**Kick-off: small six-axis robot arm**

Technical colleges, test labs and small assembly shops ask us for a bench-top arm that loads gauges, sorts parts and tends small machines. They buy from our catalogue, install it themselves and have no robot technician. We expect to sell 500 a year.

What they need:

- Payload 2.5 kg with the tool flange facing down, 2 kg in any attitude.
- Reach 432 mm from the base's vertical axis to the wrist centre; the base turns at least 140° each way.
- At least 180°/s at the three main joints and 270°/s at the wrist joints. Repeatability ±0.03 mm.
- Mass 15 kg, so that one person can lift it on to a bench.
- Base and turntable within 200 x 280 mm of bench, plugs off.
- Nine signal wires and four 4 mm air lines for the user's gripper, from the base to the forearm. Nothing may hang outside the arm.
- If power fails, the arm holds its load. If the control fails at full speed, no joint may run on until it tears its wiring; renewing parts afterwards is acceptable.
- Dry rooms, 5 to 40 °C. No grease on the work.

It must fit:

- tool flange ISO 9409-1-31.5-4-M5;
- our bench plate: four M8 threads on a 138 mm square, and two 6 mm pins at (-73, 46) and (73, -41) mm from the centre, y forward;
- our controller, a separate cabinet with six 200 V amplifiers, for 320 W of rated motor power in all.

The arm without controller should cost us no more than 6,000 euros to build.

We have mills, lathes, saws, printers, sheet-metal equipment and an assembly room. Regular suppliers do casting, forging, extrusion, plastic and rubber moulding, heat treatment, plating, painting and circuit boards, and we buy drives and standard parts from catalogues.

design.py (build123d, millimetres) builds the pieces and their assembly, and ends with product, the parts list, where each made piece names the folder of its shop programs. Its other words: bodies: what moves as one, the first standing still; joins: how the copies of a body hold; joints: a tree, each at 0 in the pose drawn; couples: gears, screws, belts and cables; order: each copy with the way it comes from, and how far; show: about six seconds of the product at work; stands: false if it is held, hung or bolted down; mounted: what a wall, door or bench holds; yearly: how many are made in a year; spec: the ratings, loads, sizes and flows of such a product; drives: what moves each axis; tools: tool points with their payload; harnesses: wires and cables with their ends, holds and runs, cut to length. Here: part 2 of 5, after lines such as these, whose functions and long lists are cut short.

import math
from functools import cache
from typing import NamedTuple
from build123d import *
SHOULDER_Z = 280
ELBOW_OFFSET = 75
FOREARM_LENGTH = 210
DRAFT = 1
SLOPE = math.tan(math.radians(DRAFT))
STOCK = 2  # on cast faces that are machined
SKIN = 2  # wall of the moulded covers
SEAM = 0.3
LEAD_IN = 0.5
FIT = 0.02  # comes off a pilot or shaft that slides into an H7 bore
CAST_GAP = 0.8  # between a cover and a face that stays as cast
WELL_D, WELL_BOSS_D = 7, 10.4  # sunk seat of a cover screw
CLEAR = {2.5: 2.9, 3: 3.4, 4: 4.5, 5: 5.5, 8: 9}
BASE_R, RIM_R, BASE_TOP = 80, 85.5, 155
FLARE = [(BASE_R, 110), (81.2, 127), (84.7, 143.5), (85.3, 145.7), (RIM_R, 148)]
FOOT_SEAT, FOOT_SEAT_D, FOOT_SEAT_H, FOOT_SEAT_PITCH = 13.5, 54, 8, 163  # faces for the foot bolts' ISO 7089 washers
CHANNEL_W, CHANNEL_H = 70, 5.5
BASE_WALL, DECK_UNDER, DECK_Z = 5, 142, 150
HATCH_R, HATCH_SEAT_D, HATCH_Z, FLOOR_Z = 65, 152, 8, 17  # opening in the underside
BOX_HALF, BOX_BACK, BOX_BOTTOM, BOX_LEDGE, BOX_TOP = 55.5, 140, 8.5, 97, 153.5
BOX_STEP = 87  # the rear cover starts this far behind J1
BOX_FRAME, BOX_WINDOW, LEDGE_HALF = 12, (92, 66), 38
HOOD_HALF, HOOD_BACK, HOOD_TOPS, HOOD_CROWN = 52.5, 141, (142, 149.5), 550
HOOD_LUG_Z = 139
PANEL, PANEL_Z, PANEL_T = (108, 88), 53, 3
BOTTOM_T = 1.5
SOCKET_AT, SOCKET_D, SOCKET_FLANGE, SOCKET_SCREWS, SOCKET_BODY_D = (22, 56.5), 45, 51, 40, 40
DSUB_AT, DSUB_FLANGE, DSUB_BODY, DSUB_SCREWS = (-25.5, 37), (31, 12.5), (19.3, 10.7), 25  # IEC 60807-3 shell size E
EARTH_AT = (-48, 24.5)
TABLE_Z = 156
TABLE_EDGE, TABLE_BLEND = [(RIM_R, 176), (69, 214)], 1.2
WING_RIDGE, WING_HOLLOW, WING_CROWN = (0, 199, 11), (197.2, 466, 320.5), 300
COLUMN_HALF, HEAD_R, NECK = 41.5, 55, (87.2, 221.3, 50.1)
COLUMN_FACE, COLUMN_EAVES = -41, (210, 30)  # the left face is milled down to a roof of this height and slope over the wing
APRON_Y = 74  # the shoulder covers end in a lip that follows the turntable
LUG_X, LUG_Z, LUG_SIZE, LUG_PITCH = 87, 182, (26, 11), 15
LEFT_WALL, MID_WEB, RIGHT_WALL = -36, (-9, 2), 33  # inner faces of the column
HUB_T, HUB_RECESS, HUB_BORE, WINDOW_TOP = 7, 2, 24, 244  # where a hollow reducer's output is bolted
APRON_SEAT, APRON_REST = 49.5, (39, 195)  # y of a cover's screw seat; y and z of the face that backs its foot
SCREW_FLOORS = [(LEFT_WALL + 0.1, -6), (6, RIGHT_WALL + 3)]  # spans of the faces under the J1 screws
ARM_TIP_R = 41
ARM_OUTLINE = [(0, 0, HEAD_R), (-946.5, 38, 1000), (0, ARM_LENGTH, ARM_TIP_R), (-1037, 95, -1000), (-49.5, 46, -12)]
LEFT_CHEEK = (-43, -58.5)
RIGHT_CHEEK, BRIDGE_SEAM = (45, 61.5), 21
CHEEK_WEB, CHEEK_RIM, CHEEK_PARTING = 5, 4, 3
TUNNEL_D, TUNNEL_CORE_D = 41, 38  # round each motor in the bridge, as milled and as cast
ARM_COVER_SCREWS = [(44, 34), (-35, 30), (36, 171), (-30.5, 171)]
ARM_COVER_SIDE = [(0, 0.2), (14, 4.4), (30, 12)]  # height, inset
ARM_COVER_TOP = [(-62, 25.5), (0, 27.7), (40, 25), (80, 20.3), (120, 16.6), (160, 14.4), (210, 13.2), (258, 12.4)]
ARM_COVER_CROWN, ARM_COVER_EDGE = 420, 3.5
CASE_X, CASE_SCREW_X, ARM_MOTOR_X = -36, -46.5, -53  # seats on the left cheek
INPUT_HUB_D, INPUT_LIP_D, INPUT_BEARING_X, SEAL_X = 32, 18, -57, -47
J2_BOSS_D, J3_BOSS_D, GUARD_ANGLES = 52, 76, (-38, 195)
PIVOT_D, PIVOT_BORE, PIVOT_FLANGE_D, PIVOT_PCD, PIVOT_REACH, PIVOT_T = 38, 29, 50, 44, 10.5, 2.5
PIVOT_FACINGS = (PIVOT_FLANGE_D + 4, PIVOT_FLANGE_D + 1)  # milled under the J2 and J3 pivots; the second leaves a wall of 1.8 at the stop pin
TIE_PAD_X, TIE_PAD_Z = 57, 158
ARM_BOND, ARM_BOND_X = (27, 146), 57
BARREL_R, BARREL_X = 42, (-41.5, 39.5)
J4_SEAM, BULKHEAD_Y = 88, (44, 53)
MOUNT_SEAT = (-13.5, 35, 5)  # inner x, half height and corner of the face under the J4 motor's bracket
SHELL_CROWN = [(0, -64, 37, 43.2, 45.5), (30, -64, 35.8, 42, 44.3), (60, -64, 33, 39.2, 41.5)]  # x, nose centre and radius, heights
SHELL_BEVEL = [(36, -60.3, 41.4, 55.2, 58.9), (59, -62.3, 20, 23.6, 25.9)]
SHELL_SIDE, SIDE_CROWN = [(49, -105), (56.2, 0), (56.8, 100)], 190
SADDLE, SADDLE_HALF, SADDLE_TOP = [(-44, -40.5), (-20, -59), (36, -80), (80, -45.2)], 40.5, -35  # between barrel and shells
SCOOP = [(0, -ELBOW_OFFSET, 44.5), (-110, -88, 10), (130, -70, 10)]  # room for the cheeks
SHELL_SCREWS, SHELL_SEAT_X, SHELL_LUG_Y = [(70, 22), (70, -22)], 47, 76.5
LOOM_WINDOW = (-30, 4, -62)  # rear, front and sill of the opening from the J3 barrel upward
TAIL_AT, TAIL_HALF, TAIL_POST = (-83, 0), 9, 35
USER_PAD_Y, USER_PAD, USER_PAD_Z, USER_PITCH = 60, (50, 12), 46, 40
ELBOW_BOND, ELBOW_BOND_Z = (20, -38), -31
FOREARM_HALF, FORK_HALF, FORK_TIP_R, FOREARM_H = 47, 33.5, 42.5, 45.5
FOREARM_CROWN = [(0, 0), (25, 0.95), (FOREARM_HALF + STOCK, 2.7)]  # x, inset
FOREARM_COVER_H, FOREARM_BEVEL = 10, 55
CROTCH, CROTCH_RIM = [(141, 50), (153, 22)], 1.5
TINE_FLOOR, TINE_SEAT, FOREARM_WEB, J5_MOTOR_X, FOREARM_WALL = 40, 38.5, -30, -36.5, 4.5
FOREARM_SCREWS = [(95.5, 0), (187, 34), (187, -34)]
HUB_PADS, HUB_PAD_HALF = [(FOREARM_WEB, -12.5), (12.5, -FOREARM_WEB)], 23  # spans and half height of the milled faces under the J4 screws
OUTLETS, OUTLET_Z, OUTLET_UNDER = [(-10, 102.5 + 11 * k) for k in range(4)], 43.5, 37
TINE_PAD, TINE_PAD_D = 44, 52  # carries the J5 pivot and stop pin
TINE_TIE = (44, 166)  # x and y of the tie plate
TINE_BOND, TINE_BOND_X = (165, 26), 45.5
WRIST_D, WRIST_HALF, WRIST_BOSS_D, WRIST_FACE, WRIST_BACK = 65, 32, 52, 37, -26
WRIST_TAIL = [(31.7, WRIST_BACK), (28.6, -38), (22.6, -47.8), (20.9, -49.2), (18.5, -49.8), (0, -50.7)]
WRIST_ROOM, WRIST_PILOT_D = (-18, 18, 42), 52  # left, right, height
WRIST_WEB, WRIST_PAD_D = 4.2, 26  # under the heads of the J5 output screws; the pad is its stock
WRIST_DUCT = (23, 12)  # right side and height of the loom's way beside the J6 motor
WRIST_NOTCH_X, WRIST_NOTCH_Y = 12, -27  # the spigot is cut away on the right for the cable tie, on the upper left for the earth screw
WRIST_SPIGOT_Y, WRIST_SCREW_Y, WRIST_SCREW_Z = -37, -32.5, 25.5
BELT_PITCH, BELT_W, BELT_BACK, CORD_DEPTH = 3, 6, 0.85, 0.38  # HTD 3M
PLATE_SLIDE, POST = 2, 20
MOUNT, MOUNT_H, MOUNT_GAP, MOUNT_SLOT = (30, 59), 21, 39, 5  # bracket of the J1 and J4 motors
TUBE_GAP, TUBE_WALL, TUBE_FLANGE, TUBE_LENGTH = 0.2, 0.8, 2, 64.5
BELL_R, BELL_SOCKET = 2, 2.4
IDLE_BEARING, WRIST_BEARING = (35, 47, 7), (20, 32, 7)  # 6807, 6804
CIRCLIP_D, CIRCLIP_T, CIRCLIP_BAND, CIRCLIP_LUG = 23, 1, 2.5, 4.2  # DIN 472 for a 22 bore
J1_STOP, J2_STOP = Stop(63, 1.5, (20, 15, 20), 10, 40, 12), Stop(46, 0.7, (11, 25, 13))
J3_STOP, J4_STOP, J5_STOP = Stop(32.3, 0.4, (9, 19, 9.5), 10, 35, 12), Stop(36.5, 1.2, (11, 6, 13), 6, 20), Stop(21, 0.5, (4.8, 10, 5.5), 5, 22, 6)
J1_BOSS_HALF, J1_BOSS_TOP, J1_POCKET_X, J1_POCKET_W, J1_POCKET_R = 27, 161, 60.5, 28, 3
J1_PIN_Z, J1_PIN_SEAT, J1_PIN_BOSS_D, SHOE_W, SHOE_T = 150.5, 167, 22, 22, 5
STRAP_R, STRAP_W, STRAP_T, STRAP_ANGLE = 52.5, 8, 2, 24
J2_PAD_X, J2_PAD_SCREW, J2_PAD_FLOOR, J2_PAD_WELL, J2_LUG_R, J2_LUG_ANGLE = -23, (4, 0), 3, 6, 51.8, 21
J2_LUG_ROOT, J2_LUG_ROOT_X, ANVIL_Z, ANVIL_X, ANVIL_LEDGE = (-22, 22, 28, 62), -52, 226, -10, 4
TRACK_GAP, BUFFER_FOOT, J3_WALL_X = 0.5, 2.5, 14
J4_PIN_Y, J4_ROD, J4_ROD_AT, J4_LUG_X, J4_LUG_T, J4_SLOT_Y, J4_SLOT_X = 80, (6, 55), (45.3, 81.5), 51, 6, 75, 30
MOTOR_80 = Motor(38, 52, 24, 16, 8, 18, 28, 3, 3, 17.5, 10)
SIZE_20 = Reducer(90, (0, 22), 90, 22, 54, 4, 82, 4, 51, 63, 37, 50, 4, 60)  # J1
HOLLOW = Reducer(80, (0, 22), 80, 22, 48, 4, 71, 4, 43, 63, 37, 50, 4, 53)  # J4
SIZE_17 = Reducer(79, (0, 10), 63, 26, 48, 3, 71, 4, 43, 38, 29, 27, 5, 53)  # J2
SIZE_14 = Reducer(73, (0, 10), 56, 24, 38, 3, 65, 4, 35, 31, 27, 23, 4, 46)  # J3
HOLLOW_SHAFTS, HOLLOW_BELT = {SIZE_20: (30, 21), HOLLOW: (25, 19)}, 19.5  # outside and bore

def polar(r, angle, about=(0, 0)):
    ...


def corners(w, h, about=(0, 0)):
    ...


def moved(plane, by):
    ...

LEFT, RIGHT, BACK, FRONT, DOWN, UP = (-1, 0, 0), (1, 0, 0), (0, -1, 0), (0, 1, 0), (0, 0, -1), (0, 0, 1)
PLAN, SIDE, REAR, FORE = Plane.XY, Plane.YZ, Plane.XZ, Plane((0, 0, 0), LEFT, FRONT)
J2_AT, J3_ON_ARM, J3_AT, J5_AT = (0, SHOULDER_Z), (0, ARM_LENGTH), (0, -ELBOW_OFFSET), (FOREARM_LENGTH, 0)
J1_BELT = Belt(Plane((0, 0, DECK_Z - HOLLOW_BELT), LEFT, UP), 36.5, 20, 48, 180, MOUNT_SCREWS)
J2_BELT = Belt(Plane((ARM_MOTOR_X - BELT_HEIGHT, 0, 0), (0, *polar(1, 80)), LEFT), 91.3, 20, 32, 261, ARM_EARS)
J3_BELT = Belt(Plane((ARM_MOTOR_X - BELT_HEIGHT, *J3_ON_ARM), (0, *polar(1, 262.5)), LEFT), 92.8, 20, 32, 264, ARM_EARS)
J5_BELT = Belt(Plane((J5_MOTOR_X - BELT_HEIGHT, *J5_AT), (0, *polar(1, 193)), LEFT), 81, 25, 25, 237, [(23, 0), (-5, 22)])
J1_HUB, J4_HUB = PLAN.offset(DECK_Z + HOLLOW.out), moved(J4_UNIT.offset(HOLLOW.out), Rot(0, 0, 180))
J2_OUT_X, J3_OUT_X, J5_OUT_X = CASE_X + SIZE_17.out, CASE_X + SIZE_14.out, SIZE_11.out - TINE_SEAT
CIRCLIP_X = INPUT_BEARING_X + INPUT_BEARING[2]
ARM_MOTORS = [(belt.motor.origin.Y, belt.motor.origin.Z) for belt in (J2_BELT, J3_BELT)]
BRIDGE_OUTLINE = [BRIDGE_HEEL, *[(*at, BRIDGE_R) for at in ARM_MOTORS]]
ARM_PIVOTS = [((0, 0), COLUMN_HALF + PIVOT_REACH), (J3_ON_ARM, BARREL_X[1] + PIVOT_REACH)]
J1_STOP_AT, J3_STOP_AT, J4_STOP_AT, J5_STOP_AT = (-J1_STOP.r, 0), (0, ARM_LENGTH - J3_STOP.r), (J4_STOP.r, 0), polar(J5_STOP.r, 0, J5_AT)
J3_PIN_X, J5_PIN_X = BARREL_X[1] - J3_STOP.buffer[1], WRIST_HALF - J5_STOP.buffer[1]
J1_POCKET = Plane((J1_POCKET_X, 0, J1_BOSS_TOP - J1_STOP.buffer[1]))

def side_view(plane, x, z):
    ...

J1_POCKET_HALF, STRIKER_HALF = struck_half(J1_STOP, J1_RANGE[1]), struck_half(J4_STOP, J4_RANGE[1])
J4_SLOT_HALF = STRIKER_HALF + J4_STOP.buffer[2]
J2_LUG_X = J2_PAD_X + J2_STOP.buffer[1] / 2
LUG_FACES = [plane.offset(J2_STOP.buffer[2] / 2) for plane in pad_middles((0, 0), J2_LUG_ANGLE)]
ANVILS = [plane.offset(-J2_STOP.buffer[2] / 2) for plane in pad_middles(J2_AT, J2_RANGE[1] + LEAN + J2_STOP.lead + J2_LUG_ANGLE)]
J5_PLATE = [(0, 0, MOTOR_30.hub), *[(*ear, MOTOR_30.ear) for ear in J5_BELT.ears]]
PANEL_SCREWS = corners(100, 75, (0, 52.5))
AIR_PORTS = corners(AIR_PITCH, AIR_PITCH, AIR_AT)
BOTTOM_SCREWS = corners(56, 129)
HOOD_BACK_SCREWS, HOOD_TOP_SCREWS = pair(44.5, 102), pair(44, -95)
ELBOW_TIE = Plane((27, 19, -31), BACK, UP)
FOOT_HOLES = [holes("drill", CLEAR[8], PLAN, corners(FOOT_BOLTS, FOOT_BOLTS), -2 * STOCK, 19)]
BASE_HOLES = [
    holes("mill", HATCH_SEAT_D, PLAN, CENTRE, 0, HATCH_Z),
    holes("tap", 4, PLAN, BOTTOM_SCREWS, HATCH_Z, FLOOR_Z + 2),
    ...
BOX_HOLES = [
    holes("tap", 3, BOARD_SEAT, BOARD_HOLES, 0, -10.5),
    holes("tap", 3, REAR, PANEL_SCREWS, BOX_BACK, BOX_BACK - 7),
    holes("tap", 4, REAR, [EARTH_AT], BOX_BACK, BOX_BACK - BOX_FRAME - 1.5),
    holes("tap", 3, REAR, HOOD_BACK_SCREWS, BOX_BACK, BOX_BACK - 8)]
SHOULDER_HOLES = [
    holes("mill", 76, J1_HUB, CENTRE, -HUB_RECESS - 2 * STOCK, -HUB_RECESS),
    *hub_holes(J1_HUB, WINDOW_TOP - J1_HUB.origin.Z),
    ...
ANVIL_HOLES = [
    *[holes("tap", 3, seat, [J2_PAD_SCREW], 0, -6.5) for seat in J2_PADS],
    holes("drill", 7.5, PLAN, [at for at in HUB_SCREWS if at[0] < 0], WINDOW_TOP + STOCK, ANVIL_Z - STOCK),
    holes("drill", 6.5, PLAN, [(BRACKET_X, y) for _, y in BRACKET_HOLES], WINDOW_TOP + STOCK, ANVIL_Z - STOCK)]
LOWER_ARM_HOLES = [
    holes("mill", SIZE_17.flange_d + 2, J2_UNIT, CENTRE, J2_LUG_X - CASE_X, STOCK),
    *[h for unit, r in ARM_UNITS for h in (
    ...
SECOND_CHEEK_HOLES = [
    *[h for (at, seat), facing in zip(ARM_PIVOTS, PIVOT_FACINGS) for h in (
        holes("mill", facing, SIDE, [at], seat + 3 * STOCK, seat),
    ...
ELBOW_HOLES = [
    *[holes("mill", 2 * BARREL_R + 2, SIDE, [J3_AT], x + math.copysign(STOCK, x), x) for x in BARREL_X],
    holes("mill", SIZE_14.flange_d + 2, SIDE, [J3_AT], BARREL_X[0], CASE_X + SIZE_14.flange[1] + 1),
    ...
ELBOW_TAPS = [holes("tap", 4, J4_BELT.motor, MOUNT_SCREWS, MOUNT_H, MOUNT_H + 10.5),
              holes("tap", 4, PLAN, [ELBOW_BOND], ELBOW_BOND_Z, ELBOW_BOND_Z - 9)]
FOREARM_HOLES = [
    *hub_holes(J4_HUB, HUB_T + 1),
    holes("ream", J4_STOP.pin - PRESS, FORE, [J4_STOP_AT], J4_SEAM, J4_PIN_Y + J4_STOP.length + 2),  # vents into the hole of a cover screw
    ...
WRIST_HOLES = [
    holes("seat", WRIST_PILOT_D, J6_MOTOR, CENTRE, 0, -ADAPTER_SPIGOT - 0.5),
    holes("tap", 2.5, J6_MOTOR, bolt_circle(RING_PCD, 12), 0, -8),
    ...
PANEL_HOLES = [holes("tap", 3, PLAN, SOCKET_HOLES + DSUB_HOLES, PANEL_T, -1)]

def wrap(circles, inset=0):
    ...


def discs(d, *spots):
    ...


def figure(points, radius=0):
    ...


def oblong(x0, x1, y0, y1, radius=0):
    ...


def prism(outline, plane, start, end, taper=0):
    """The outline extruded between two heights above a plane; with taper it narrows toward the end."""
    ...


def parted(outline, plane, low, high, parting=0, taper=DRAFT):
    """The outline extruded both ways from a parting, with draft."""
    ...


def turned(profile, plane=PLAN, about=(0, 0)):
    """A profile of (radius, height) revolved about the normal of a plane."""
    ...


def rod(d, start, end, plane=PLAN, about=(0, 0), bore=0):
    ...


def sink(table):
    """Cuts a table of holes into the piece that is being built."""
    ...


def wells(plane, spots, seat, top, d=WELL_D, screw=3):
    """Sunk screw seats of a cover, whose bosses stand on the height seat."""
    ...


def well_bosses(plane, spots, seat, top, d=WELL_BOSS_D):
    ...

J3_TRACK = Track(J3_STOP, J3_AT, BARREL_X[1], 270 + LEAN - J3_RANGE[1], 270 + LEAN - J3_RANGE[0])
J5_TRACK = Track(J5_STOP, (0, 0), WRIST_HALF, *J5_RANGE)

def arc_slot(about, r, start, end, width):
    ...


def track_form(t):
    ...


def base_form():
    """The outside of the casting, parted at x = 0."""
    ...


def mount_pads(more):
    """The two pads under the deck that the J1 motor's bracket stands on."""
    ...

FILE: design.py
@cache
def base_room():
    """The sand core, with its prints."""
    inner, frame = BASE_R - BASE_WALL, BOX_BACK - BOX_FRAME
    wall, pad_r = BOX_HALF - BASE_WALL, SIZE_20.flange_d / 2 + 2
    with BuildPart() as room:
        with BuildSketch(Plane.YZ) as section:
            Polygon((0, -30), (HATCH_R, -30), (HATCH_R, FLOOR_Z), (inner, FLOOR_Z), (inner, FLARE[1][1] - 8), (inner + 3, DECK_UNDER),
                    (SIZE_20.pilot_d / 2 - STOCK, DECK_UNDER), (SIZE_20.pilot_d / 2 - STOCK, DECK_Z + STOCK), (pad_r, DECK_Z + STOCK),
                    (pad_r, DECK_Z - 1), (BASE_R, DECK_Z - 1), (BASE_R, BASE_TOP + 30), (0, BASE_TOP + 30), align=None)
            fillet(section.vertices().filter_by(lambda v: v.X > inner + 1 and v.Y < BASE_TOP), 3)
        revolve(axis=Axis.Z)
        # the boss for the J1 buffer, and a thicker deck under its pocket
        with BuildSketch(PLAN.offset(DECK_Z - 2)):
            Rectangle(RIM_R, 2 * J1_BOSS_HALF, align=(Align.MIN, Align.CENTER))
            Circle(pad_r - 1, mode=Mode.SUBTRACT)
        extrude(amount=J1_BOSS_TOP + STOCK + 2 - DECK_Z, mode=Mode.SUBTRACT)
        add(prism(oblong(pad_r - 2, RIM_R, -J1_POCKET_HALF - 4, J1_POCKET_HALF + 4, 4), PLAN, DECK_UNDER - 2, DECK_UNDER + 1), mode=Mode.SUBTRACT)
        add(prism(mount_pads(0), J1_BELT.motor, MOUNT_H + 2, MOUNT_H - STOCK), mode=Mode.SUBTRACT)
        add(prism(oblong(-wall, wall, FLOOR_Z, BOX_LEDGE - 9, 3), REAR, 40, frame))
        add(prism(oblong(-LEDGE_HALF, LEDGE_HALF, PANEL_Z, DECK_UNDER - 2, 3), REAR, 40, frame))
        add(prism(oblong(-BOX_WINDOW[0] / 2 + 3, BOX_WINDOW[0] / 2, PANEL_Z - BOX_WINDOW[1] / 2, PANEL_Z + BOX_WINDOW[1] / 2, 5),
                  REAR, frame - 1, BOX_BACK + 8))
        add(parted(oblong(-BOX_BACK - 40, -BOX_BACK - STOCK - 1.5, BOX_BOTTOM + 4, BOX_LEDGE + 9), SIDE, -wall, wall))
        # the step that the rear cover closes, less the lugs for its screws
        add(prism(oblong(-BOX_BACK - 40, -BOX_STEP, BOX_LEDGE, BASE_TOP + 30), SIDE, -BOX_HALF - 0.5, BOX_HALF + 0.5))
        add(parted(oblong(-BOX_STEP - 9, -BOX_STEP + 1.2, BOX_TOP + 0.5, BASE_TOP + 30), SIDE, -BOX_HALF - 0.5, BOX_HALF + 0.5))
        for (x, z), (u, y) in zip(HOOD_BACK_SCREWS, HOOD_TOP_SCREWS):
            add(prism(oblong(x * 0.98 - 4.6, x * 0.98 + 4.6, -HOOD_BACK + SKIN + 0.2, -frame, 1.5), PLAN, BOX_LEDGE - 1, z + 4.5), mode=Mode.SUBTRACT)
            add(prism(oblong(u - 5, u + 5, y - 5, -BOX_STEP + 4, 3), PLAN, HOOD_LUG_Z - 12, HOOD_LUG_Z), mode=Mode.SUBTRACT)
        add(parted(oblong(-BOX_BACK - 22, 100, -22, BASE_TOP + 22), SIDE, -100, 100), mode=Mode.INTERSECT)
    return room.part


def make_base():
    with BuildPart() as base:
        add(base_form())
        add(base_room(), mode=Mode.SUBTRACT)
        add(prism(oblong(-100, 100, -BOX_BACK, 100), PLAN, 0, J1_BOSS_TOP), mode=Mode.INTERSECT)
        add(rod(2 * RIM_R + 10, BASE_TOP, J1_BOSS_TOP, bore=2 * (BASE_R - STOCK)), mode=Mode.SUBTRACT)
        add(prism(arc_slot((0, 0), J1_STOP.r, -STRAP_ANGLE - 6, STRAP_ANGLE + 6, J1_STOP.lane), PLAN, J1_PIN_Z - 1, J1_BOSS_TOP), mode=Mode.SUBTRACT)
        with BuildSketch(J1_POCKET):
            RectangleRounded(J1_POCKET_W, 2 * J1_POCKET_HALF, J1_POCKET_R)
        extrude(amount=J1_STOP.buffer[1], mode=Mode.SUBTRACT)
        with BuildSketch():
            Rectangle(CHANNEL_W, 2 * RIM_R)
            Rectangle(2 * RIM_R, CHANNEL_W)
        extrude(amount=CHANNEL_H, mode=Mode.SUBTRACT)
        add(prism(discs(FOOT_SEAT_D, *corners(FOOT_SEAT_PITCH, FOOT_SEAT_PITCH)), PLAN, FOOT_SEAT, FOOT_SEAT + FOOT_SEAT_H), mode=Mode.SUBTRACT)
        add(prism(mount_pads(2), J1_BELT.motor, MOUNT_H - 2 * STOCK, MOUNT_H), mode=Mode.SUBTRACT)
        sink(FOOT_HOLES + BASE_HOLES + BOX_HOLES)
    return base.part


def hood_body(inset, bottom):
    with BuildPart() as hood:
        add(prism(oblong(inset - HOOD_HALF, HOOD_HALF - inset, inset - HOOD_BACK, 14 - BOX_STEP + inset, 6 - inset), PLAN, bottom, BASE_TOP, DRAFT))
        slope = math.degrees(math.atan2(HOOD_TOPS[1] - HOOD_TOPS[0], HOOD_BACK - BOX_STEP))
        crown = moved(FORE, Pos(0, HOOD_TOPS[0], -HOOD_BACK) * Rot(-slope, 0, 0))
        add(rod(2 * (HOOD_CROWN - inset), -30, 100, crown, (0, -HOOD_CROWN)), mode=Mode.INTERSECT)
        fillet(hood.faces().sort_by(Axis.Z)[-1].edges(), 4 - inset)
    return hood.part


@cache
def rear_cover_form():
    with BuildPart() as form:
        # a fine bead runs along the middle of the top
        add(hood_body(-SEAM, BOX_LEDGE + CAST_GAP))
        add(prism(oblong(-LEAD_IN, LEAD_IN, 1 - HOOD_BACK, 0), PLAN, HOOD_TOPS[0] - 5, BASE_TOP), mode=Mode.INTERSECT)
        add(hood_body(0, BOX_LEDGE + CAST_GAP))
        split(bisect_by=Plane((0, -BOX_STEP - CAST_GAP, BOX_LEDGE), z_dir=(0, -1, -0.01)))
        add(wells(PLAN, HOOD_TOP_SCREWS, HOOD_LUG_Z, BASE_TOP), mode=Mode.SUBTRACT)
    return form.part


@cache
def rear_cover_room():
    with BuildPart() as room:
        add(hood_body(SKIN, BOX_LEDGE - 1))
        add(well_bosses(PLAN, HOOD_TOP_SCREWS, HOOD_LUG_Z, BASE_TOP, 12.5), mode=Mode.SUBTRACT)
        # notches that slide down behind the heads of the two rear screws
        for x, z in HOOD_BACK_SCREWS:
            for d, start in ((CLEAR[3], HOOD_BACK - 4), (WELL_D, HOOD_BACK - 0.6)):
                add(prism(wrap([(x, z, d / 2), (x, z - 9, d / 2 + 0.3)]), REAR, start, HOOD_BACK + 0.5))
    return room.part


def make_rear_cover():
    with BuildPart() as cover:
        add(rear_cover_form())
        add(rear_cover_room(), mode=Mode.SUBTRACT)
    return cover.part


def d_shell(width, height, radius):
    """The outline of a D-sub shell, whose sides lean by 10 degrees."""
    x, y = width / 2 - radius, height / 2 - radius
    narrow = x - 2 * y * math.tan(math.radians(10))
    return wrap([(-narrow, -y, radius), (narrow, -y, radius), (x, y, radius), (-x, y, radius)])


def connector_plate_outline():
    window = d_shell(DSUB_BODY[0] + 0.8, DSUB_BODY[1] + 0.8, 3.4)
    with BuildSketch() as outline:
        with Locations((0, PANEL_Z)):
            RectangleRounded(*PANEL, 1.5)
        add([discs(CLEAR[3], *PANEL_SCREWS), discs(CLEAR[4], EARTH_AT)], mode=Mode.SUBTRACT)
        add(discs(8.4, *AIR_PORTS), mode=Mode.SUBTRACT)
        add(discs(SOCKET_BODY_D + 0.6, SOCKET_AT), mode=Mode.SUBTRACT)
        with Locations(DSUB_AT):
            add(window, mode=Mode.SUBTRACT)
    return outline.sketch


def make_connector_plate():
    with BuildPart() as plate:
        extrude(connector_plate_outline(), PANEL_T)
        sink(PANEL_HOLES)
    return plate.part


def make_bottom_plate():
    with BuildPart() as plate:
        with BuildSketch():
            Circle(HATCH_SEAT_D / 2 - 0.4)
            with Locations(*BOTTOM_SCREWS):
                Circle(CLEAR[4] / 2, mode=Mode.SUBTRACT)
        extrude(amount=BOTTOM_T)
    return plate.part


# ================================================================ shoulder
def wings(inset=0):
    """All that lies under the turntable's top: a ridge along x, crowned, that falls away to front and rear."""
    y, z, r = WING_HOLLOW
    section = wrap([WING_RIDGE, (-y, z, -r), (-112, 145, 10), (-112, 120, 10), (112, 120, 10), (112, 145, 10), (y, z, -r)], inset)
    axis = Axis((0, 0, WING_RIDGE[1] + WING_RIDGE[2] - WING_CROWN), FRONT)
    with BuildPart() as body:
        revolve((SIDE * section).rotate(axis, -28), axis, 56)
    return body.part


def column_outline(inset, reach):
    y, z, r = NECK
    with BuildSketch() as outline:
        add(wrap([(*J2_AT, HEAD_R), (-y, z, -r), (-110, 130, 10), (110, 130, 10), (y, z, -r)], inset))
        add(oblong(-reach, reach, TABLE_Z + 4, SHOULDER_Z + 2 * HEAD_R), mode=Mode.INTERSECT)
    return outline.sketch

def wall_plan(x0, x1):
    """A wall across x as seen from above, thinning by its draft toward front and rear."""
    lean = (APRON_Y + 4) * SLOPE
    return figure([(x0, 0), (x0 + lean, -APRON_Y - 4), (x1 - lean, -APRON_Y - 4), (x1, 0), (x1 - lean, APRON_Y + 4), (x0 + lean, APRON_Y + 4)])


def turntable(inset, bottom):
    with BuildPart() as table:
        edge = [(r - inset, z) for r, z in TABLE_EDGE]
        with BuildSketch(Plane.YZ):
            with BuildLine():
                Polyline(edge[1], (0, edge[1][1]), (0, bottom), (edge[0][0], bottom), edge[0])
                TangentArc(*edge, tangent=(0, 1))
            make_face()
        revolve(axis=Axis.Z)
        add(wings(inset), mode=Mode.INTERSECT)
        if not inset:
            top = [f for f in table.faces() if f.normal_at().Z > 0.7]
            fillet([e for f in top for e in f.edges() if math.hypot((e @ 0.5).X, (e @ 0.5).Y) > edge[1][0]], TABLE_BLEND)
    return table.part


@cache
def shoulder_form():
    """The outside of the casting, parted at y = 0: the turntable and three walls that stand on it. The left one ends in the anvil of J2."""
    floor, top = J1_HUB.origin.Z + HUB_T + STOCK, SHOULDER_Z + HEAD_R
    (y0, z0), (y1, z1) = [side_view(ANVILS[1], x, ANVIL_LEDGE) for x in (-4.5, 20)]
    ridge = [(-y1, z1), (-y0, z0), (0, z0 + y0 * SLOPE), (y0, z0), (y1, z1)]
    column = column_outline(SKIN + CAST_GAP, APRON_Y - SKIN - CAST_GAP)
    with BuildSketch() as anvil:
        Polygon((-y1, ANVIL_Z + y1 * SLOPE), (0, ANVIL_Z), (y1, ANVIL_Z + y1 * SLOPE), *ridge[::-1], align=None)
        add(column, mode=Mode.INTERSECT)
    with BuildPart() as walls:
        add(prism(column, SIDE, -60, 60))
        plans = [wall_plan(-COLUMN_HALF - STOCK, LEFT_WALL), wall_plan(*MID_WEB), wall_plan(RIGHT_WALL, COLUMN_HALF)]
        extrude([f for p in plans for f in p.faces()], top, dir=UP, mode=Mode.INTERSECT)
        add(prism(figure([*ridge, (APRON_Y, z1), (APRON_Y, top), (-APRON_Y, top), (-APRON_Y, z1)]), SIDE, -60, LEFT_WALL + 1), mode=Mode.SUBTRACT)
        add(prism(anvil.sketch, SIDE, LEFT_WALL - 2, MID_WEB[0] + 2))
        # the left face has its stock down to the level of the wing's ridge; below that, the mill takes off what stands proud
        with BuildSketch():
            add(oblong(-60, LEFT_WALL - 2, -APRON_Y, APRON_Y))
            add(wall_plan(-COLUMN_HALF, LEFT_WALL), mode=Mode.SUBTRACT)
        extrude(amount=COLUMN_EAVES[0] + STOCK, dir=UP, mode=Mode.SUBTRACT)
    with BuildPart() as form:
        add(turntable(0, TABLE_Z - 6))
        add(parted(oblong(-100, 100, TABLE_Z - STOCK - 1.5, top), REAR, -100, 100), mode=Mode.INTERSECT)
        add(rod(HOLLOW.out_d + 6, floor - 14, floor + 1))
        add(prism(figure([(0, floor), (45, floor - 0.8), (45, top), (-45, top), (-45, floor - 0.8)]), SIDE, LEFT_WALL - 2, RIGHT_WALL + 3), mode=Mode.SUBTRACT)
        add(walls.part)
        add(parted(discs(12, J2_AT), REAR, -APRON_SEAT - STOCK, APRON_SEAT + STOCK))
        for s in (-1, 1):
            lug = oblong(s * (LUG_X - 9), s * (LUG_X + STOCK), LUG_Z - LUG_SIZE[1] / 2, LUG_Z + LUG_SIZE[1] / 2)
            add(parted(lug, REAR, -LUG_SIZE[0] / 2, LUG_SIZE[0] / 2))
    return form.part


@cache
def shoulder_room():
    """The core for the hollow under the turntable."""
    with BuildPart() as room:
        add(turntable(5.5, TABLE_Z - 30))
        add(parted(oblong(-100, 100, TABLE_Z - 22, SHOULDER_Z), REAR, -100, 100), mode=Mode.INTERSECT)
        add(prism(oblong(-COLUMN_HALF - 3, COLUMN_HALF + 3, -50, 50), PLAN, J1_HUB.origin.Z + 1, SHOULDER_Z), mode=Mode.SUBTRACT)
        add(rod(HOLLOW.out_d + 10, J1_HUB.origin.Z - HUB_RECESS - STOCK, SHOULDER_Z), mode=Mode.SUBTRACT)
        # the boss of the J1 stop pin
        add(prism(wrap([(*J1_STOP_AT, J1_PIN_BOSS_D / 2), (-RIM_R, 0, J1_PIN_BOSS_D / 4)]), PLAN, J1_PIN_SEAT - STOCK, SHOULDER_Z), mode=Mode.SUBTRACT)
    return room.part


def eaves(above=0):
    """The line over the left wing down to which the column's face is milled, or one that runs above it."""
    z, slope = COLUMN_EAVES
    ridge = (0, z + above / math.cos(math.radians(slope)))
    return [polar(RIM_R + above, 180 + slope, ridge), ridge, polar(RIM_R + above, -slope, ridge)]


def pad_seat(seat):
    """The ends of the slot that makes a J2 pad's seat; the outer one leaves a ledge, which keeps the pad from turning."""
    return [side_view(seat, x, ANVIL_LEDGE) for x in (-J2_STOP.buffer[0], J2_STOP.buffer[0] / 2)]


def make_shoulder():
    floor = J1_HUB.origin.Z + HUB_T
    with BuildPart() as shoulder:
        add(shoulder_form())
        add(shoulder_room(), mode=Mode.SUBTRACT)
        add(prism(oblong(-LUG_X, LUG_X, -100, 100), PLAN, TABLE_Z, 2 * SHOULDER_Z), mode=Mode.INTERSECT)
        for x0, x1 in SCREW_FLOORS:
            add(prism(oblong(x0, x1, floor, floor + 16.02, 8), REAR, -50, 50), mode=Mode.SUBTRACT)
        add(prism(figure([*eaves(), (RIM_R, SHOULDER_Z), (-RIM_R, SHOULDER_Z)]), SIDE, -COLUMN_HALF - 2 * STOCK, COLUMN_FACE), mode=Mode.SUBTRACT)
        for seat in ANVILS:
            add(prism(wrap([(*at, ANVIL_LEDGE) for at in pad_seat(seat)]), SIDE, -COLUMN_HALF, ANVIL_X), mode=Mode.SUBTRACT)
        sink(SHOULDER_HOLES + ANVIL_HOLES)
    return shoulder.part


@cache
def shoulder_cover_form():
    with BuildPart() as form:
        add(wings(-CAST_GAP - SKIN))
        add(prism(oblong(0, APRON_Y, TABLE_Z + 4, SHOULDER_Z), SIDE, -60, 60), mode=Mode.INTERSECT)
        add(prism(column_outline(0, APRON_Y), SIDE, -60, 60))
        extrude(wall_plan(0.5 - COLUMN_HALF, COLUMN_HALF - 0.5), 2 * SHOULDER_Z, dir=UP, mode=Mode.INTERSECT)
        split(bisect_by=FORE.offset(SEAM / 2))
        add(wells(FORE, [J2_AT], APRON_SEAT, APRON_Y, 10.5, 4), mode=Mode.SUBTRACT)
    return form.part


@cache
def shoulder_cover_room():
    with BuildPart() as room:
        add(prism(column_outline(SKIN, APRON_Y - SKIN), SIDE, -60, 60))
        add(wings(-CAST_GAP))
        add(prism(oblong(-COLUMN_HALF - 6, COLUMN_HALF + 6, TABLE_Z - 6, 2 * SHOULDER_Z), FORE, -1, APRON_Y + 3, 3), mode=Mode.INTERSECT)
        add(well_bosses(FORE, [J2_AT], APRON_SEAT, APRON_Y, 14), mode=Mode.SUBTRACT)
        add(well_bosses(FORE, [(0, APRON_REST[1])], APRON_REST[0], APRON_REST[0] + 9, 2.6), mode=Mode.SUBTRACT)
    return room.part


def make_shoulder_cover():
    with BuildPart() as cover:
        add(shoulder_cover_form())
        add(shoulder_cover_room(), mode=Mode.SUBTRACT)
    return cover.part


# ================================================================ lower arm
def pocket_form(outline, lugs, lug_d, rim, floor, pads):
    """A cast pocket across x, with lugs on its wall for cover screws. pads: (outline, x) of what stands on its floor."""
    with BuildSketch() as mouth:
        add(outline)
        add([wrap([(y, z, lug_d / 2), (2 * y, z, lug_d / 2)]) for y, z in lugs], mode=Mode.SUBTRACT)
        offset(amount=-3)
        offset(amount=3)
    with BuildPart() as pocket:
        add(prism(mouth.sketch, SIDE, rim, floor, 2 * DRAFT))
        fillet(pocket.faces().filter_by(lambda f: abs(f.center().X - floor) < 0.01)[0].edges(), 2)
        for shape, x in pads:
            add(prism(shape, SIDE, floor, x, 2 * DRAFT), mode=Mode.SUBTRACT)
    return pocket.part


def cheek_form(inner, outer, blend, pads):
    """A cheek with its share of the bridge."""
    s = math.copysign(1, outer)
    floor, rim = inner + s * CHEEK_WEB, outer + s * STOCK
    draft = SLOPE * abs(inner - BRIDGE_SEAM)
    with BuildPart() as form:
        add(parted(wrap(ARM_OUTLINE), SIDE, inner, rim, inner + s * CHEEK_PARTING))
        add(pocket_form(wrap(ARM_OUTLINE, CHEEK_RIM), ARM_COVER_SCREWS, 13, rim, floor, pads), mode=Mode.SUBTRACT)
        with BuildPart(mode=Mode.PRIVATE) as bridge:
            add(prism(wrap(BRIDGE_OUTLINE, -2 * blend), SIDE, inner, inner + s))
            add(prism(wrap(BRIDGE_OUTLINE, -draft), SIDE, inner, BRIDGE_SEAM - s * STOCK, DRAFT))
            fillet(bridge.faces().filter_by(lambda f: abs(f.center().X - inner) < 0.01)[0].inner_wires()[0].edges(), blend)
            add(prism(wrap(ARM_OUTLINE, 1.2 - draft), SIDE, inner + s, BRIDGE_SEAM - s * 2 * STOCK, DRAFT), mode=Mode.INTERSECT)
        add(bridge.part)
    return form.part


def motor_tunnel(start, end):
    """The core for both motors, which lie side by side in the bridge."""
    a, b = ARM_MOTORS
    with BuildSketch() as outline:
        add(discs(TUNNEL_CORE_D, a, b))
        add(wrap([(*a, 12), (*b, 12)]))
    return prism(outline.sketch, SIDE, start, end)


@cache
def lower_arm_form():
    ears = [belt.motor.from_local_coords(e) for belt in (J2_BELT, J3_BELT) for e in belt.ears]
    pads = [(discs(INPUT_HUB_D, at), LEFT_CHEEK[1] - STOCK) for at in ((0, 0), J3_ON_ARM)]
    pads += [(discs(2 * MOTOR_80.ear, (p.Y, p.Z)), ARM_MOTOR_X - STOCK) for p in ears]
    pads += [(oblong(*J2_LUG_ROOT, 6), J2_LUG_ROOT_X)]
    with BuildSketch() as lug:
        Circle(J2_LUG_R)
        Circle(SIZE_17.flange_d / 2 - STOCK, mode=Mode.SUBTRACT)
        add(figure([side_view(face, s * x, -STOCK - 0.5) for s, face in zip((1, -1), LUG_FACES) for x in (20, -20)]), mode=Mode.INTERSECT)
        fillet(lug.vertices(), 1.5)
    with BuildPart() as form:
        add(cheek_form(*LEFT_CHEEK, 3, pads))
        add(prism(lug.sketch, SIDE, LEFT_CHEEK[0], J2_LUG_X + STOCK, DRAFT))
        for at, r in (((0, 0), SIZE_17), (J3_ON_ARM, SIZE_14)):
            add(prism(discs(r.flange_d, at), SIDE, LEFT_CHEEK[0], CASE_X + STOCK, DRAFT))
    return form.part


def make_lower_arm():
    with BuildPart() as arm:
        add(lower_arm_form())
        add(motor_tunnel(LEFT_CHEEK[0] - CHEEK_WEB, BRIDGE_SEAM + STOCK), mode=Mode.SUBTRACT)
        add(prism(wrap(ARM_OUTLINE, -5), SIDE, LEFT_CHEEK[1], BRIDGE_SEAM), mode=Mode.INTERSECT)
        add(rod(2 * HEAD_R, J2_LUG_X, BRIDGE_SEAM, SIDE), mode=Mode.SUBTRACT)
        for face in LUG_FACES:
            add(prism(oblong(-10, 10, CASE_X - J2_PAD_X, J2_PAD_X - CASE_X), face, 0, -2 * STOCK), mode=Mode.SUBTRACT)
        sink(LOWER_ARM_HOLES)
        for at in ((0, 0), J3_ON_ARM):
            add(rod(CIRCLIP_D, CIRCLIP_X, CIRCLIP_X + CIRCLIP_T + 0.1, SIDE, at), mode=Mode.SUBTRACT)
    return arm.part


@cache
def second_cheek_form():
    pads = [(discs(facing - 1, at), seat + STOCK) for (at, seat), facing in zip(ARM_PIVOTS, PIVOT_FACINGS)]
    pads += [(oblong(-12, 12, TIE_PAD_Z - 5, TIE_PAD_Z + 5, 4), TIE_PAD_X + STOCK)]
    pads += [(discs(J3_STOP.pin + 9, J3_STOP_AT), J3_PIN_X + J3_STOP.length)]
    pads += [(discs(13, ARM_BOND), ARM_BOND_X + STOCK)]
    with BuildPart() as form:
        add(cheek_form(*RIGHT_CHEEK, 5, pads))
        for (at, seat), d in zip(ARM_PIVOTS, (J2_BOSS_D, J3_BOSS_D)):
            add(prism(discs(d, at), SIDE, RIGHT_CHEEK[0], seat - PIVOT_REACH + 0.5 - STOCK, DRAFT))
        add(prism(discs(J3_STOP.pin + 8, J3_STOP_AT), SIDE, RIGHT_CHEEK[0], BARREL_X[1] + TRACK_GAP - STOCK, DRAFT))
        # finger guard over the gap beside the elbow
        with BuildSketch(mode=Mode.PRIVATE) as guard:
            with BuildLine():
                arc = CenterArc(J3_ON_ARM, ARM_TIP_R - 1, GUARD_ANGLES[0], GUARD_ANGLES[1] - GUARD_ANGLES[0])
                Line(arc @ 1, arc @ 0)
            make_face()
        add(prism(guard.sketch, SIDE, RIGHT_CHEEK[0], SADDLE_HALF + 1, 2))
    return form.part


def make_second_cheek():
    with BuildPart() as cheek:
        add(second_cheek_form())
        add(motor_tunnel(BRIDGE_SEAM - STOCK, RIGHT_CHEEK[0] + CHEEK_WEB), mode=Mode.SUBTRACT)
        add(prism(wrap(ARM_OUTLINE, -5), SIDE, BRIDGE_SEAM, RIGHT_CHEEK[1]), mode=Mode.INTERSECT)
        sink(SECOND_CHEEK_HOLES)
    return cheek.part


def arm_cover_body(inset):
    """The right cover's bulge, standing on x = 0."""
    with BuildPart() as crown:
        with BuildSketch(Plane.XZ, mode=Mode.PRIVATE) as section:
            with BuildLine():
                ridge = Spline([(h - inset, z) for z, h in ARM_COVER_TOP])
                Polyline(ridge @ 1, (-20, ARM_COVER_TOP[-1][0]), (-20, ARM_COVER_TOP[0][0]), ridge @ 0)
            make_face()
        axis = Axis((-ARM_COVER_CROWN, 0, 0), UP)
        revolve(section.sketch.rotate(axis, -10), axis, 20)
    with BuildPart() as body:
        loft([SIDE.offset(h - 0.3 * inset) * wrap(ARM_OUTLINE, i + 0.95 * inset) for h, i in ARM_COVER_SIDE])
        add(crown.part, mode=Mode.INTERSECT)
        fillet(body.faces().filter_by(GeomType.REVOLUTION)[0].edges(), ARM_COVER_EDGE - inset)
    return body.part


@cache
def arm_cover_form():
    with BuildPart() as form:
        add(arm_cover_body(0))
        add(wells(SIDE, ARM_COVER_SCREWS, 0, 30), mode=Mode.SUBTRACT)
    return form.part


@cache
def arm_cover_room():
    with BuildPart() as room:
        add(arm_cover_body(SKIN))
        add(well_bosses(SIDE, ARM_COVER_SCREWS, 0, 30), mode=Mode.SUBTRACT)
    return room.part


def make_right_arm_cover():
    with BuildPart() as cover:
        add(arm_cover_form())
        add(arm_cover_room(), mode=Mode.SUBTRACT)
    return cover.part


def make_left_arm_cover():
    with BuildPart() as cover:
        mirror(make_right_arm_cover(), SIDE)
    return cover.part


# ================================================================ elbow
@cache
def elbow_form():
    """The outside of the casting, parted at x = 0: the J3 barrel, the J4 bulkhead and a tail for the shells."""
    back, face = BULKHEAD_Y[0] - STOCK, BULKHEAD_Y[1] + STOCK + 1
    wide = SHELL_SEAT_X + STOCK
    with BuildPart() as form:
        add(parted(oblong(back, face, -54, 42), SIDE, -wide, wide))
        edge = [(0, -56), (33, -54), (34, -32), (wide + 1, -27), (wide + 1, 27), (27, 40), (0, 41.5)]
        add(prism(figure(edge + [(-x, z) for x, z in edge[-2:0:-1]]), FORE, 0, J4_SEAM), mode=Mode.INTERSECT)
        add(parted(discs(2 * BARREL_R, J3_AT), SIDE, BARREL_X[0] - STOCK, BARREL_X[1] + STOCK))
        saddle = parted(figure([(SADDLE[0][0], 0), *SADDLE, (SADDLE[-1][0], 0)]), SIDE, -SADDLE_HALF, BARREL_X[1] - 0.5)
        saddle = saddle.fillet(3.5, saddle.edges().filter_by(lambda e: abs(e.center().X) > SADDLE_HALF - 2 and e.center().Z < -1))
        add(saddle.split(Plane((0, 0, SADDLE_TOP), z_dir=(-SLOPE, 0, -1))).split(Plane((0, 0, SADDLE_TOP), z_dir=(SLOPE, 0, -1))))
        # the shells' seam runs on down the saddle as a fine bead
        add(parted(figure([(SADDLE[0][0], SADDLE_TOP - 1), *[(y, z - 2 * SEAM) for y, z in SADDLE], (SADDLE[-1][0], SADDLE_TOP - 1)]), SIDE, -SEAM, SEAM))
        for (x, y, z), reach in ((ELBOW_TIE.origin, 12), ((*ELBOW_BOND, ELBOW_BOND_Z), 6)):
            add(prism(oblong(y - 4.5, y + 4.5, SADDLE_TOP - 4, z + STOCK + 0.5, 1.5), SIDE, 0, x + reach, DRAFT))
        for y, z in SHELL_SCREWS:
            add(parted(oblong(back + 2, SHELL_LUG_Y, z - 6, z + 6, 4), SIDE, -wide, wide))
            # on the right the lugs go on, and carry the rod of the J4 stop
            low, high = sorted(math.copysign(J4_SLOT_HALF + more, z) for more in (-STOCK - 1, J4_LUG_T + 1))
            add(prism(oblong(y, J4_SEAM + STOCK, low, high, 2), SIDE, 0, J4_LUG_X, DRAFT))
        add(parted(oblong(back + 2, USER_PAD_Y + USER_PAD[1] / 2 + 1, 24, 41, 2), SIDE, -USER_PAD[0] / 2, USER_PAD[0] / 2))
        add(parted(oblong(USER_PAD_Y - USER_PAD[1] / 2, USER_PAD_Y + USER_PAD[1] / 2, 30, USER_PAD_Z + STOCK + 0.5), SIDE, -USER_PAD[0] / 2, USER_PAD[0] / 2))
        add(parted(wrap([(-39, -35, 5), (*TAIL_AT, 4.5)]), SIDE, -6.5, 6.5))
        add(parted(discs(12, TAIL_AT), SIDE, -TAIL_HALF - STOCK, TAIL_HALF + STOCK))
    return form.part


@cache
def elbow_room():
    """Two cores: the pot for the J3 reducer, and the chamber that leads the loom from the pivot upward."""
    web, lip = J3_OUT_X - HUB_RECESS - STOCK, BARREL_X[1] - IDLE_BEARING[2] - 1.5
    with BuildPart() as room:
        add(prism(discs(SIZE_14.flange_d - 1, J3_AT), SIDE, web, BARREL_X[0] - 25, DRAFT))
        add(rod(2 * (BARREL_R - 5), 0, lip, SIDE, J3_AT))
        fillet(room.edges().filter_by(GeomType.CIRCLE), 3)
        add(prism(oblong(-BARREL_R, BARREL_R, -2 * ELBOW_OFFSET, LOOM_WINDOW[2]), SIDE, J3_WALL_X, lip + 1), mode=Mode.SUBTRACT)
        add(prism(discs(IDLE_BEARING[1] - 3.5, J3_AT), SIDE, J3_WALL_X - 1, BARREL_X[1] + 25, DRAFT))
        add(prism(oblong(*LOOM_WINDOW, SADDLE_TOP + 4, 3), SIDE, 0.5, lip - 1))
    return room.part


def make_elbow_housing():
    with BuildPart() as housing:
        add(elbow_form())
        add(elbow_room(), mode=Mode.SUBTRACT)
        add(prism(oblong(-SHELL_SEAT_X, 100, -100, J4_SEAM - 1), PLAN, -2 * ELBOW_OFFSET, USER_PAD_Z), mode=Mode.INTERSECT)
        add(prism(oblong(SHELL_SEAT_X, 100, 0, SHELL_LUG_Y), PLAN, -USER_PAD_Z, USER_PAD_Z), mode=Mode.SUBTRACT)
        add(prism(oblong(J4_SLOT_X, 100, J4_SLOT_Y, 100), PLAN, -J4_SLOT_HALF, J4_SLOT_HALF), mode=Mode.SUBTRACT)
        x, z, corner = MOUNT_SEAT
        add(prism(oblong(BULKHEAD_Y[0] - 2 * corner - FIT, BULKHEAD_Y[0], -z, z, corner), SIDE, -SHELL_SEAT_X - STOCK, x), mode=Mode.SUBTRACT)
        sink(ELBOW_HOLES + ELBOW_TAPS)
        add(track_form(J3_TRACK), mode=Mode.SUBTRACT)
    return housing.part


def shell_outline(nose_y, nose_r, middle, front, inset):
    """The side view of the shells: a round nose, and half heights above J3 and past the J4 seam."""
    rise = 1.3 * math.degrees(math.atan2(middle - nose_r, -nose_y))
    y, z = polar(nose_r - inset, 90 + rise, (nose_y, 0))
    end = J4_SEAM + 4 + inset
    with BuildSketch() as outline:
        with BuildLine():
            ThreePointArc((y, z), (nose_y - nose_r + inset, 0), (y, -z))
            for s in (-1, 1):
                Spline((y, s * z), (0, s * (middle - inset)), (end, s * (front - inset)), tangents=[polar(1, s * rise), (1, 0)])
            Line((end, inset - front), (end, front - inset))
        make_face()
    return outline.sketch


def shell_body(inset):
    """The right half of the upper body, from x = 0 outward."""
    with BuildPart() as bevel:
        (x0, *low), (x1, *high) = SHELL_BEVEL
        foot = [a + (a - b) * (x0 + 3) / (x1 - x0) for a, b in zip(low, high)]
        loft([SIDE.offset(x - 0.8 * inset) * shell_outline(*row, 0.6 * inset) for x, row in ((-3, foot), (x1, high))], ruled=True)
    with BuildPart() as flank:
        with BuildSketch(mode=Mode.PRIVATE) as section:
            with BuildLine():
                arc = ThreePointArc([(x - inset, y) for x, y in SHELL_SIDE])
                Polyline(arc @ 1, (-20, SHELL_SIDE[2][1]), (-20, SHELL_SIDE[0][1]), arc @ 0)
            make_face()
        axis = Axis((SHELL_SIDE[2][0] - SIDE_CROWN, 0, 0), FRONT)
        revolve(section.sketch.rotate(axis, -25), axis, 50)
    with BuildPart() as body:
        loft([SIDE.offset(x - inset / 2) * shell_outline(*row, inset) for x, *row in SHELL_CROWN])
        add(bevel.part, mode=Mode.INTERSECT)
        add(flank.part, mode=Mode.INTERSECT)
        add(prism(wrap(SCOOP, -inset - 0.4), SIDE, 62, SADDLE_HALF - 2 - inset, DRAFT), mode=Mode.SUBTRACT)
    return body.part


SHELL_WELLS = [(SHELL_SCREWS, SHELL_SEAT_X), ([TAIL_AT], TAIL_HALF + TAIL_POST)]


@cache
def shell_form():
    with BuildPart() as form:
        add(shell_body(0))
        split(bisect_by=Plane((0, J4_SEAM - 0.7, 0), z_dir=(-0.01, -1, 0)))
        for spots, seat in SHELL_WELLS:
            add(wells(SIDE, spots, seat, 60), mode=Mode.SUBTRACT)
    return form.part


@cache
def shell_room():
    with BuildPart() as room:
        add(shell_body(SKIN))
        add(prism(oblong(SADDLE[0][0] - 1, SADDLE[-1][0] + 1, -FOREARM_H - 3, -20), SIDE, -1, SADDLE_HALF + 1.5, DRAFT))
        window = oblong(USER_PAD_Y - USER_PAD[1] / 2 - 0.8, USER_PAD_Y + USER_PAD[1] / 2 + 0.8, 30, USER_PAD_Z + 3)
        add(prism(window, SIDE, -1, USER_PAD[0] / 2 + 0.8, DRAFT))
        for spots, seat in SHELL_WELLS:
            add(well_bosses(SIDE, spots, seat, 60), mode=Mode.SUBTRACT)
    return room.part


def make_right_elbow_shell():
    with BuildPart() as shell:
        add(shell_form())
        add(shell_room(), mode=Mode.SUBTRACT)
    return shell.part


def make_left_elbow_shell():
    with BuildPart() as shell:
        mirror(make_right_elbow_shell(), SIDE)
    return shell.part


# ================================================================ forearm
def forearm_outline(inset, back):
    with BuildSketch() as outline:
        add(wrap([(*J5_AT, FORK_TIP_R), (J4_SEAM - 10, 0, FOREARM_H + 0.2)], inset))
        add(oblong(back, 2 * FOREARM_LENGTH, -60, 60), mode=Mode.INTERSECT)
    return outline.sketch


def crotch_outline(shift, far):
    (y0, z0), (y1, z1) = CROTCH
    with BuildSketch() as outline:
        add(figure([(y0 + shift, z0), (y1 + shift, z1), (y1 + shift, -z1), (y0 + shift, -z0), (far, -z0), (far, z0)]))
        fillet(outline.vertices().filter_by(lambda v: abs(v.Y) < z0 - 1), 6)
    return outline.sketch


@cache
def forearm_body():
    """The crowned block, with a pocket in each side."""
    wide = FOREARM_HALF + STOCK
    with BuildPart() as form:
        loft([SIDE.offset(x) * forearm_outline(inset, J4_SEAM - STOCK - 1 + x / 50) for x, inset in FOREARM_CROWN])
        add(prism(forearm_outline(FOREARM_CROWN[2][1] + 3.5, J4_SEAM + 5), SIDE, wide, TINE_FLOOR, 2), mode=Mode.SUBTRACT)
        for spot in FOREARM_SCREWS:
            add(prism(discs(10, spot), SIDE, TINE_FLOOR, wide, 2))
        mirror(about=SIDE)
        add(prism(oblong(TINE_TIE[1] - 5, TINE_TIE[1] + 5, -12, 12, 4), SIDE, TINE_FLOOR, TINE_TIE[0] + STOCK, 2))
        for d, at, x in ((TINE_PAD_D, J5_AT, TINE_PAD), (13, TINE_BOND, TINE_BOND_X)):
            add(prism(discs(d, at), SIDE, TINE_FLOOR, x + STOCK, 2))
    return form.part


@cache
def forearm_form():
    """The outside of the casting, parted at x = 0, where the shells' seam runs on to the fork as a fine bead."""
    with BuildPart() as form:
        with BuildSketch(SIDE):
            add(forearm_outline(-SEAM, J4_SEAM - STOCK))
            add(crotch_outline(-2 * CROTCH_RIM - 1, 2 * FOREARM_LENGTH), mode=Mode.SUBTRACT)
        extrude(amount=SEAM, both=True)
        add(forearm_body())
    return form.part


def hub_pads():
    """The stock on the faces under the J4 screws."""
    return [prism(oblong(*span, -HUB_PAD_HALF, HUB_PAD_HALF), J4_HUB, HUB_T, HUB_T + STOCK) for span in HUB_PADS]


@cache
def forearm_room():
    """Two cores: the gap of the fork, and the motor room, which opens to the right."""
    with BuildPart() as room:
        with BuildSketch(mode=Mode.PRIVATE) as section:
            add(crotch_outline(-FOREARM_WALL, J4_HUB.origin.Y + HUB_T))
            add(oblong(0, FOREARM_LENGTH, -OUTLET_UNDER, OUTLET_UNDER), mode=Mode.INTERSECT)
        add(prism(section.sketch, SIDE, FOREARM_WEB, TINE_FLOOR))
        add(prism(discs(10, FOREARM_SCREWS[0]), SIDE, FORK_HALF, TINE_FLOOR), mode=Mode.SUBTRACT)
        add(hub_pads(), mode=Mode.SUBTRACT)
        gap = prism(crotch_outline(0, 2 * FOREARM_LENGTH), SIDE, -FORK_HALF, FORK_HALF)
        gap = gap.fillet(3, gap.edges().filter_by(lambda e: abs(e.center().X) > 1 and e.center().Y < CROTCH[1][0] + 1))
        with BuildPart(mode=Mode.PRIVATE) as fork:
            add(forearm_body())
            add(gap, mode=Mode.SUBTRACT)
            fillet(fork.edges(Select.NEW), CROTCH_RIM)
        lap = 2 * CROTCH_RIM
        add(prism(crotch_outline(-lap, 2 * FOREARM_LENGTH), SIDE, -FORK_HALF - lap, FORK_HALF + lap) - fork.part)
    return room.part


def make_forearm():
    with BuildPart() as forearm:
        add(forearm_form())
        add(forearm_room(), mode=Mode.SUBTRACT)
        add(prism(oblong(J4_SEAM, 2 * FOREARM_LENGTH, -60, 60), SIDE, -FOREARM_HALF, FOREARM_HALF), mode=Mode.INTERSECT)
        add(prism(wrap(J5_PLATE, -PLATE_SLIDE), J5_BELT.motor, 0, 5), mode=Mode.SUBTRACT)
        add(hub_pads(), mode=Mode.SUBTRACT)
        sink(FOREARM_HOLES)
    return forearm.part

def forearm_cover_body(inset):
    run, edge = math.tan(math.radians(FOREARM_BEVEL)), FOREARM_CROWN[2][1]
    rows = [(-inset / 2, edge + inset), (1.5 - inset / 2, edge + inset + 0.1), (11.5 - inset / 2, edge + inset + 10 * run)]
    with BuildPart() as body:
        loft([SIDE.offset(x) * forearm_outline(i, J4_SEAM + inset + x / 40) for x, i in rows], ruled=True)
        add(rod(2 * (SIDE_CROWN - inset), 0, 2 * FOREARM_LENGTH, FORE, (SIDE_CROWN - FOREARM_COVER_H, 0)), mode=Mode.INTERSECT)
    return body.part


@cache
def forearm_cover_form():
    with BuildPart() as form:
        add(forearm_cover_body(0))
        add(wells(SIDE, FOREARM_SCREWS, 0, 12), mode=Mode.SUBTRACT)
    return form.part


@cache
def forearm_cover_room():
    with BuildPart() as room:
        add(forearm_cover_body(SKIN))
        add(well_bosses(SIDE, FOREARM_SCREWS, 0, 12, 11.6), mode=Mode.SUBTRACT)
    return room.part


def make_forearm_cover():
    with BuildPart() as cover:
        add(forearm_cover_form())
        add(forearm_cover_room(), mode=Mode.SUBTRACT)
    return cover.part


# ================================================================ wrist
@cache
def wrist_form():
    """The outside of the casting, parted at z = 0: the J6 barrel crossed by the J5 boss."""
    face, wide = WRIST_FACE + STOCK + 0.6, WRIST_HALF + STOCK + 0.6
    with BuildPart() as form:
        add(turned([(0, face + 2), (WRIST_D / 2, face + 2), (WRIST_D / 2, WRIST_BACK + 8), WRIST_TAIL[0], (28.6, WRIST_BACK - 0.1),
                    (24.8, WRIST_SPIGOT_Y - 4), (0, WRIST_SPIGOT_Y - 4)], FORE))
        add(rod(WRIST_BOSS_D, -wide - 2, wide + 2, SIDE))
        add(parted(oblong(-wide, wide, WRIST_SPIGOT_Y - STOCK, face), PLAN, -40, 40), mode=Mode.INTERSECT)
    return form.part


def wrist_room():
    """The core, with a print at each end."""
    left, right, height = WRIST_ROOM
    front, back = WRIST_FACE + 25, WRIST_SPIGOT_Y - 22
    with BuildPart() as room:
        add(prism(oblong(left, right, -height / 2, height / 2, 17), REAR, -front, -back))
        add(prism(oblong(0, WRIST_DUCT[0], -WRIST_DUCT[1] / 2, WRIST_DUCT[1] / 2, 4), REAR, 0, -back))
        add(turned([(0, front), (26, front), (26, WRIST_BACK + 6), (22, WRIST_SPIGOT_Y), (22, back), (0, back)], FORE), mode=Mode.INTERSECT)
        add(rod(WRIST_PAD_D, J5_OUT_X, J5_OUT_X + WRIST_WEB + STOCK, SIDE), mode=Mode.SUBTRACT)
    return room.part


def make_wrist_housing():
    with BuildPart() as housing:
        add(wrist_form())
        add(wrist_room(), mode=Mode.SUBTRACT)
        add(prism(oblong(-WRIST_HALF, WRIST_HALF, WRIST_SPIGOT_Y, WRIST_FACE), PLAN, -40, 40), mode=Mode.INTERSECT)
        for notch in (oblong(WRIST_NOTCH_X, 40, -40, 40), oblong(-40, -WRIST_NOTCH_X, 0, 40)):
            add(prism(notch, REAR, -WRIST_NOTCH_Y, -WRIST_SPIGOT_Y), mode=Mode.SUBTRACT)
        sink(WRIST_HOLES)
        add(track_form(J5_TRACK), mode=Mode.SUBTRACT)
    return housing.part


def wrist_tail(inset):
    a, b, c, d, e, tip = [polar(inset, slope - 90, (y, r)) for (r, y), slope in zip(WRIST_TAIL, (6, 23, 36, 60, 84, 90))]
    with BuildPart() as tail:
        with BuildSketch(Plane.YZ):
            with BuildLine():
                Polyline(tip, (a[0] + inset + 1, 0), (a[0] + inset + 1, a[1]), a)
                ThreePointArc(a, b, c)
                ThreePointArc(c, d, e)
                TangentArc(tip, e, tangent=(0, 1))
            make_face()
        revolve(axis=Axis.Y)
    return tail.part.rotate(Axis.Y, 180)


@cache
def wrist_cover_form():
    with BuildPart() as form:
        add(wrist_tail(0))
        split(bisect_by=PLAN.offset(SEAM / 2))
        split(bisect_by=Plane((0, WRIST_BACK - CAST_GAP, 0), z_dir=(0, -1, -0.01)))
        add(wells(PLAN, [(0, WRIST_SCREW_Y)], WRIST_SCREW_Z, 35), mode=Mode.SUBTRACT)
    return form.part


@cache
def wrist_cover_room():
    with BuildPart() as room:
        add(wrist_tail(SKIN))
        split(bisect_by=PLAN.offset(-1))
        add(well_bosses(PLAN, [(0, WRIST_SCREW_Y)], WRIST_SCREW_Z, 35), mode=Mode.SUBTRACT)
    return room.part


def make_wrist_cover():
    with BuildPart() as cover:
        add(wrist_cover_form())
        add(wrist_cover_room(), mode=Mode.SUBTRACT)
    return cover.part


# ================================================================ turned pieces
class Turning(NamedTuple):
    """Outside and bore as (radius, z), both with z rising; mouth is the radius that rounds the bore's low end."""
    outside: list
    bore: list
    mouth: float = 0


def lathe_body(t):
    with BuildPart() as body:
        add(turned(t.outside + (t.bore or [(0, t.outside[0][1]), (0, t.outside[-1][1])])[::-1]))
        if t.mouth:
            fillet(body.faces().sort_by(Axis.Z)[0].inner_wires()[0].edges(), t.mouth)
    return body.part


def pivot_turning(seat_d, bore, flange_d, reach, bearing, step=0.1):
    """z = 0 is the flange's seat; the journal is at the far end, behind a shoulder that only the inner ring meets."""
    journal, seat, flange = (bearing[0] - FIT) / 2, (seat_d - FIT) / 2, flange_d / 2
    end, mouth = reach + bearing[2] - 0.3, seat - journal
    shoulder = [(journal + 1.5, reach - step), (journal + 1.5, reach - 0.1)] if step > 0.1 else []
    return Turning([(flange - 0.3, -PIVOT_T), (flange, 0.3 - PIVOT_T), (flange, 0), (seat, 0), (seat, reach - step - 0.3), (seat - 0.3, reach - step),
                    *shoulder, (journal, reach - 0.1), (journal, end - LEAD_IN), (journal - LEAD_IN, end)],
                   [(bore / 2 + mouth, -PIVOT_T), (bore / 2, mouth - PIVOT_T), (bore / 2, end - 0.8), (bore / 2 + 0.8, end)])


def tube_radii(unit):
    """Bore, outside and flange of the guide tube in a hollow reducer."""
    shaft, bore = HOLLOW_SHAFTS[unit]
    return bore / 2 - TUBE_GAP - TUBE_WALL, bore / 2 - TUBE_GAP, shaft / 2 + TUBE_FLANGE


def tube_turning(unit):
    bore, r, flange = tube_radii(unit)
    return Turning([(flange - FIT, 0), (flange - FIT, TUBE_FLANGE), (r, TUBE_FLANGE), (r, TUBE_LENGTH - 0.2), (r - 0.2, TUBE_LENGTH)],
                   [(bore, 0), (bore, TUBE_LENGTH - 0.1), (bore + 0.1, TUBE_LENGTH)], BELL_R)


def bell_turning(unit):
    """The ring that rounds a guide tube's free end, which lies at z = 0."""
    bore, r, _ = tube_radii(unit)
    rim = bore + BELL_R + 1
    return Turning([(rim - LEAD_IN, -BELL_R), (rim, LEAD_IN - BELL_R), (rim, BELL_SOCKET - 0.3), (rim - 0.3, BELL_SOCKET)],
                   [(bore, -BELL_R), (bore, 0), (r + FIT, 0), (r + FIT, BELL_SOCKET - 0.3), (r + FIT + 0.3, BELL_SOCKET)], BELL_R - 0.2)


def pulley_radius(teeth):
    return teeth * BELT_PITCH / (2 * math.pi) - CORD_DEPTH
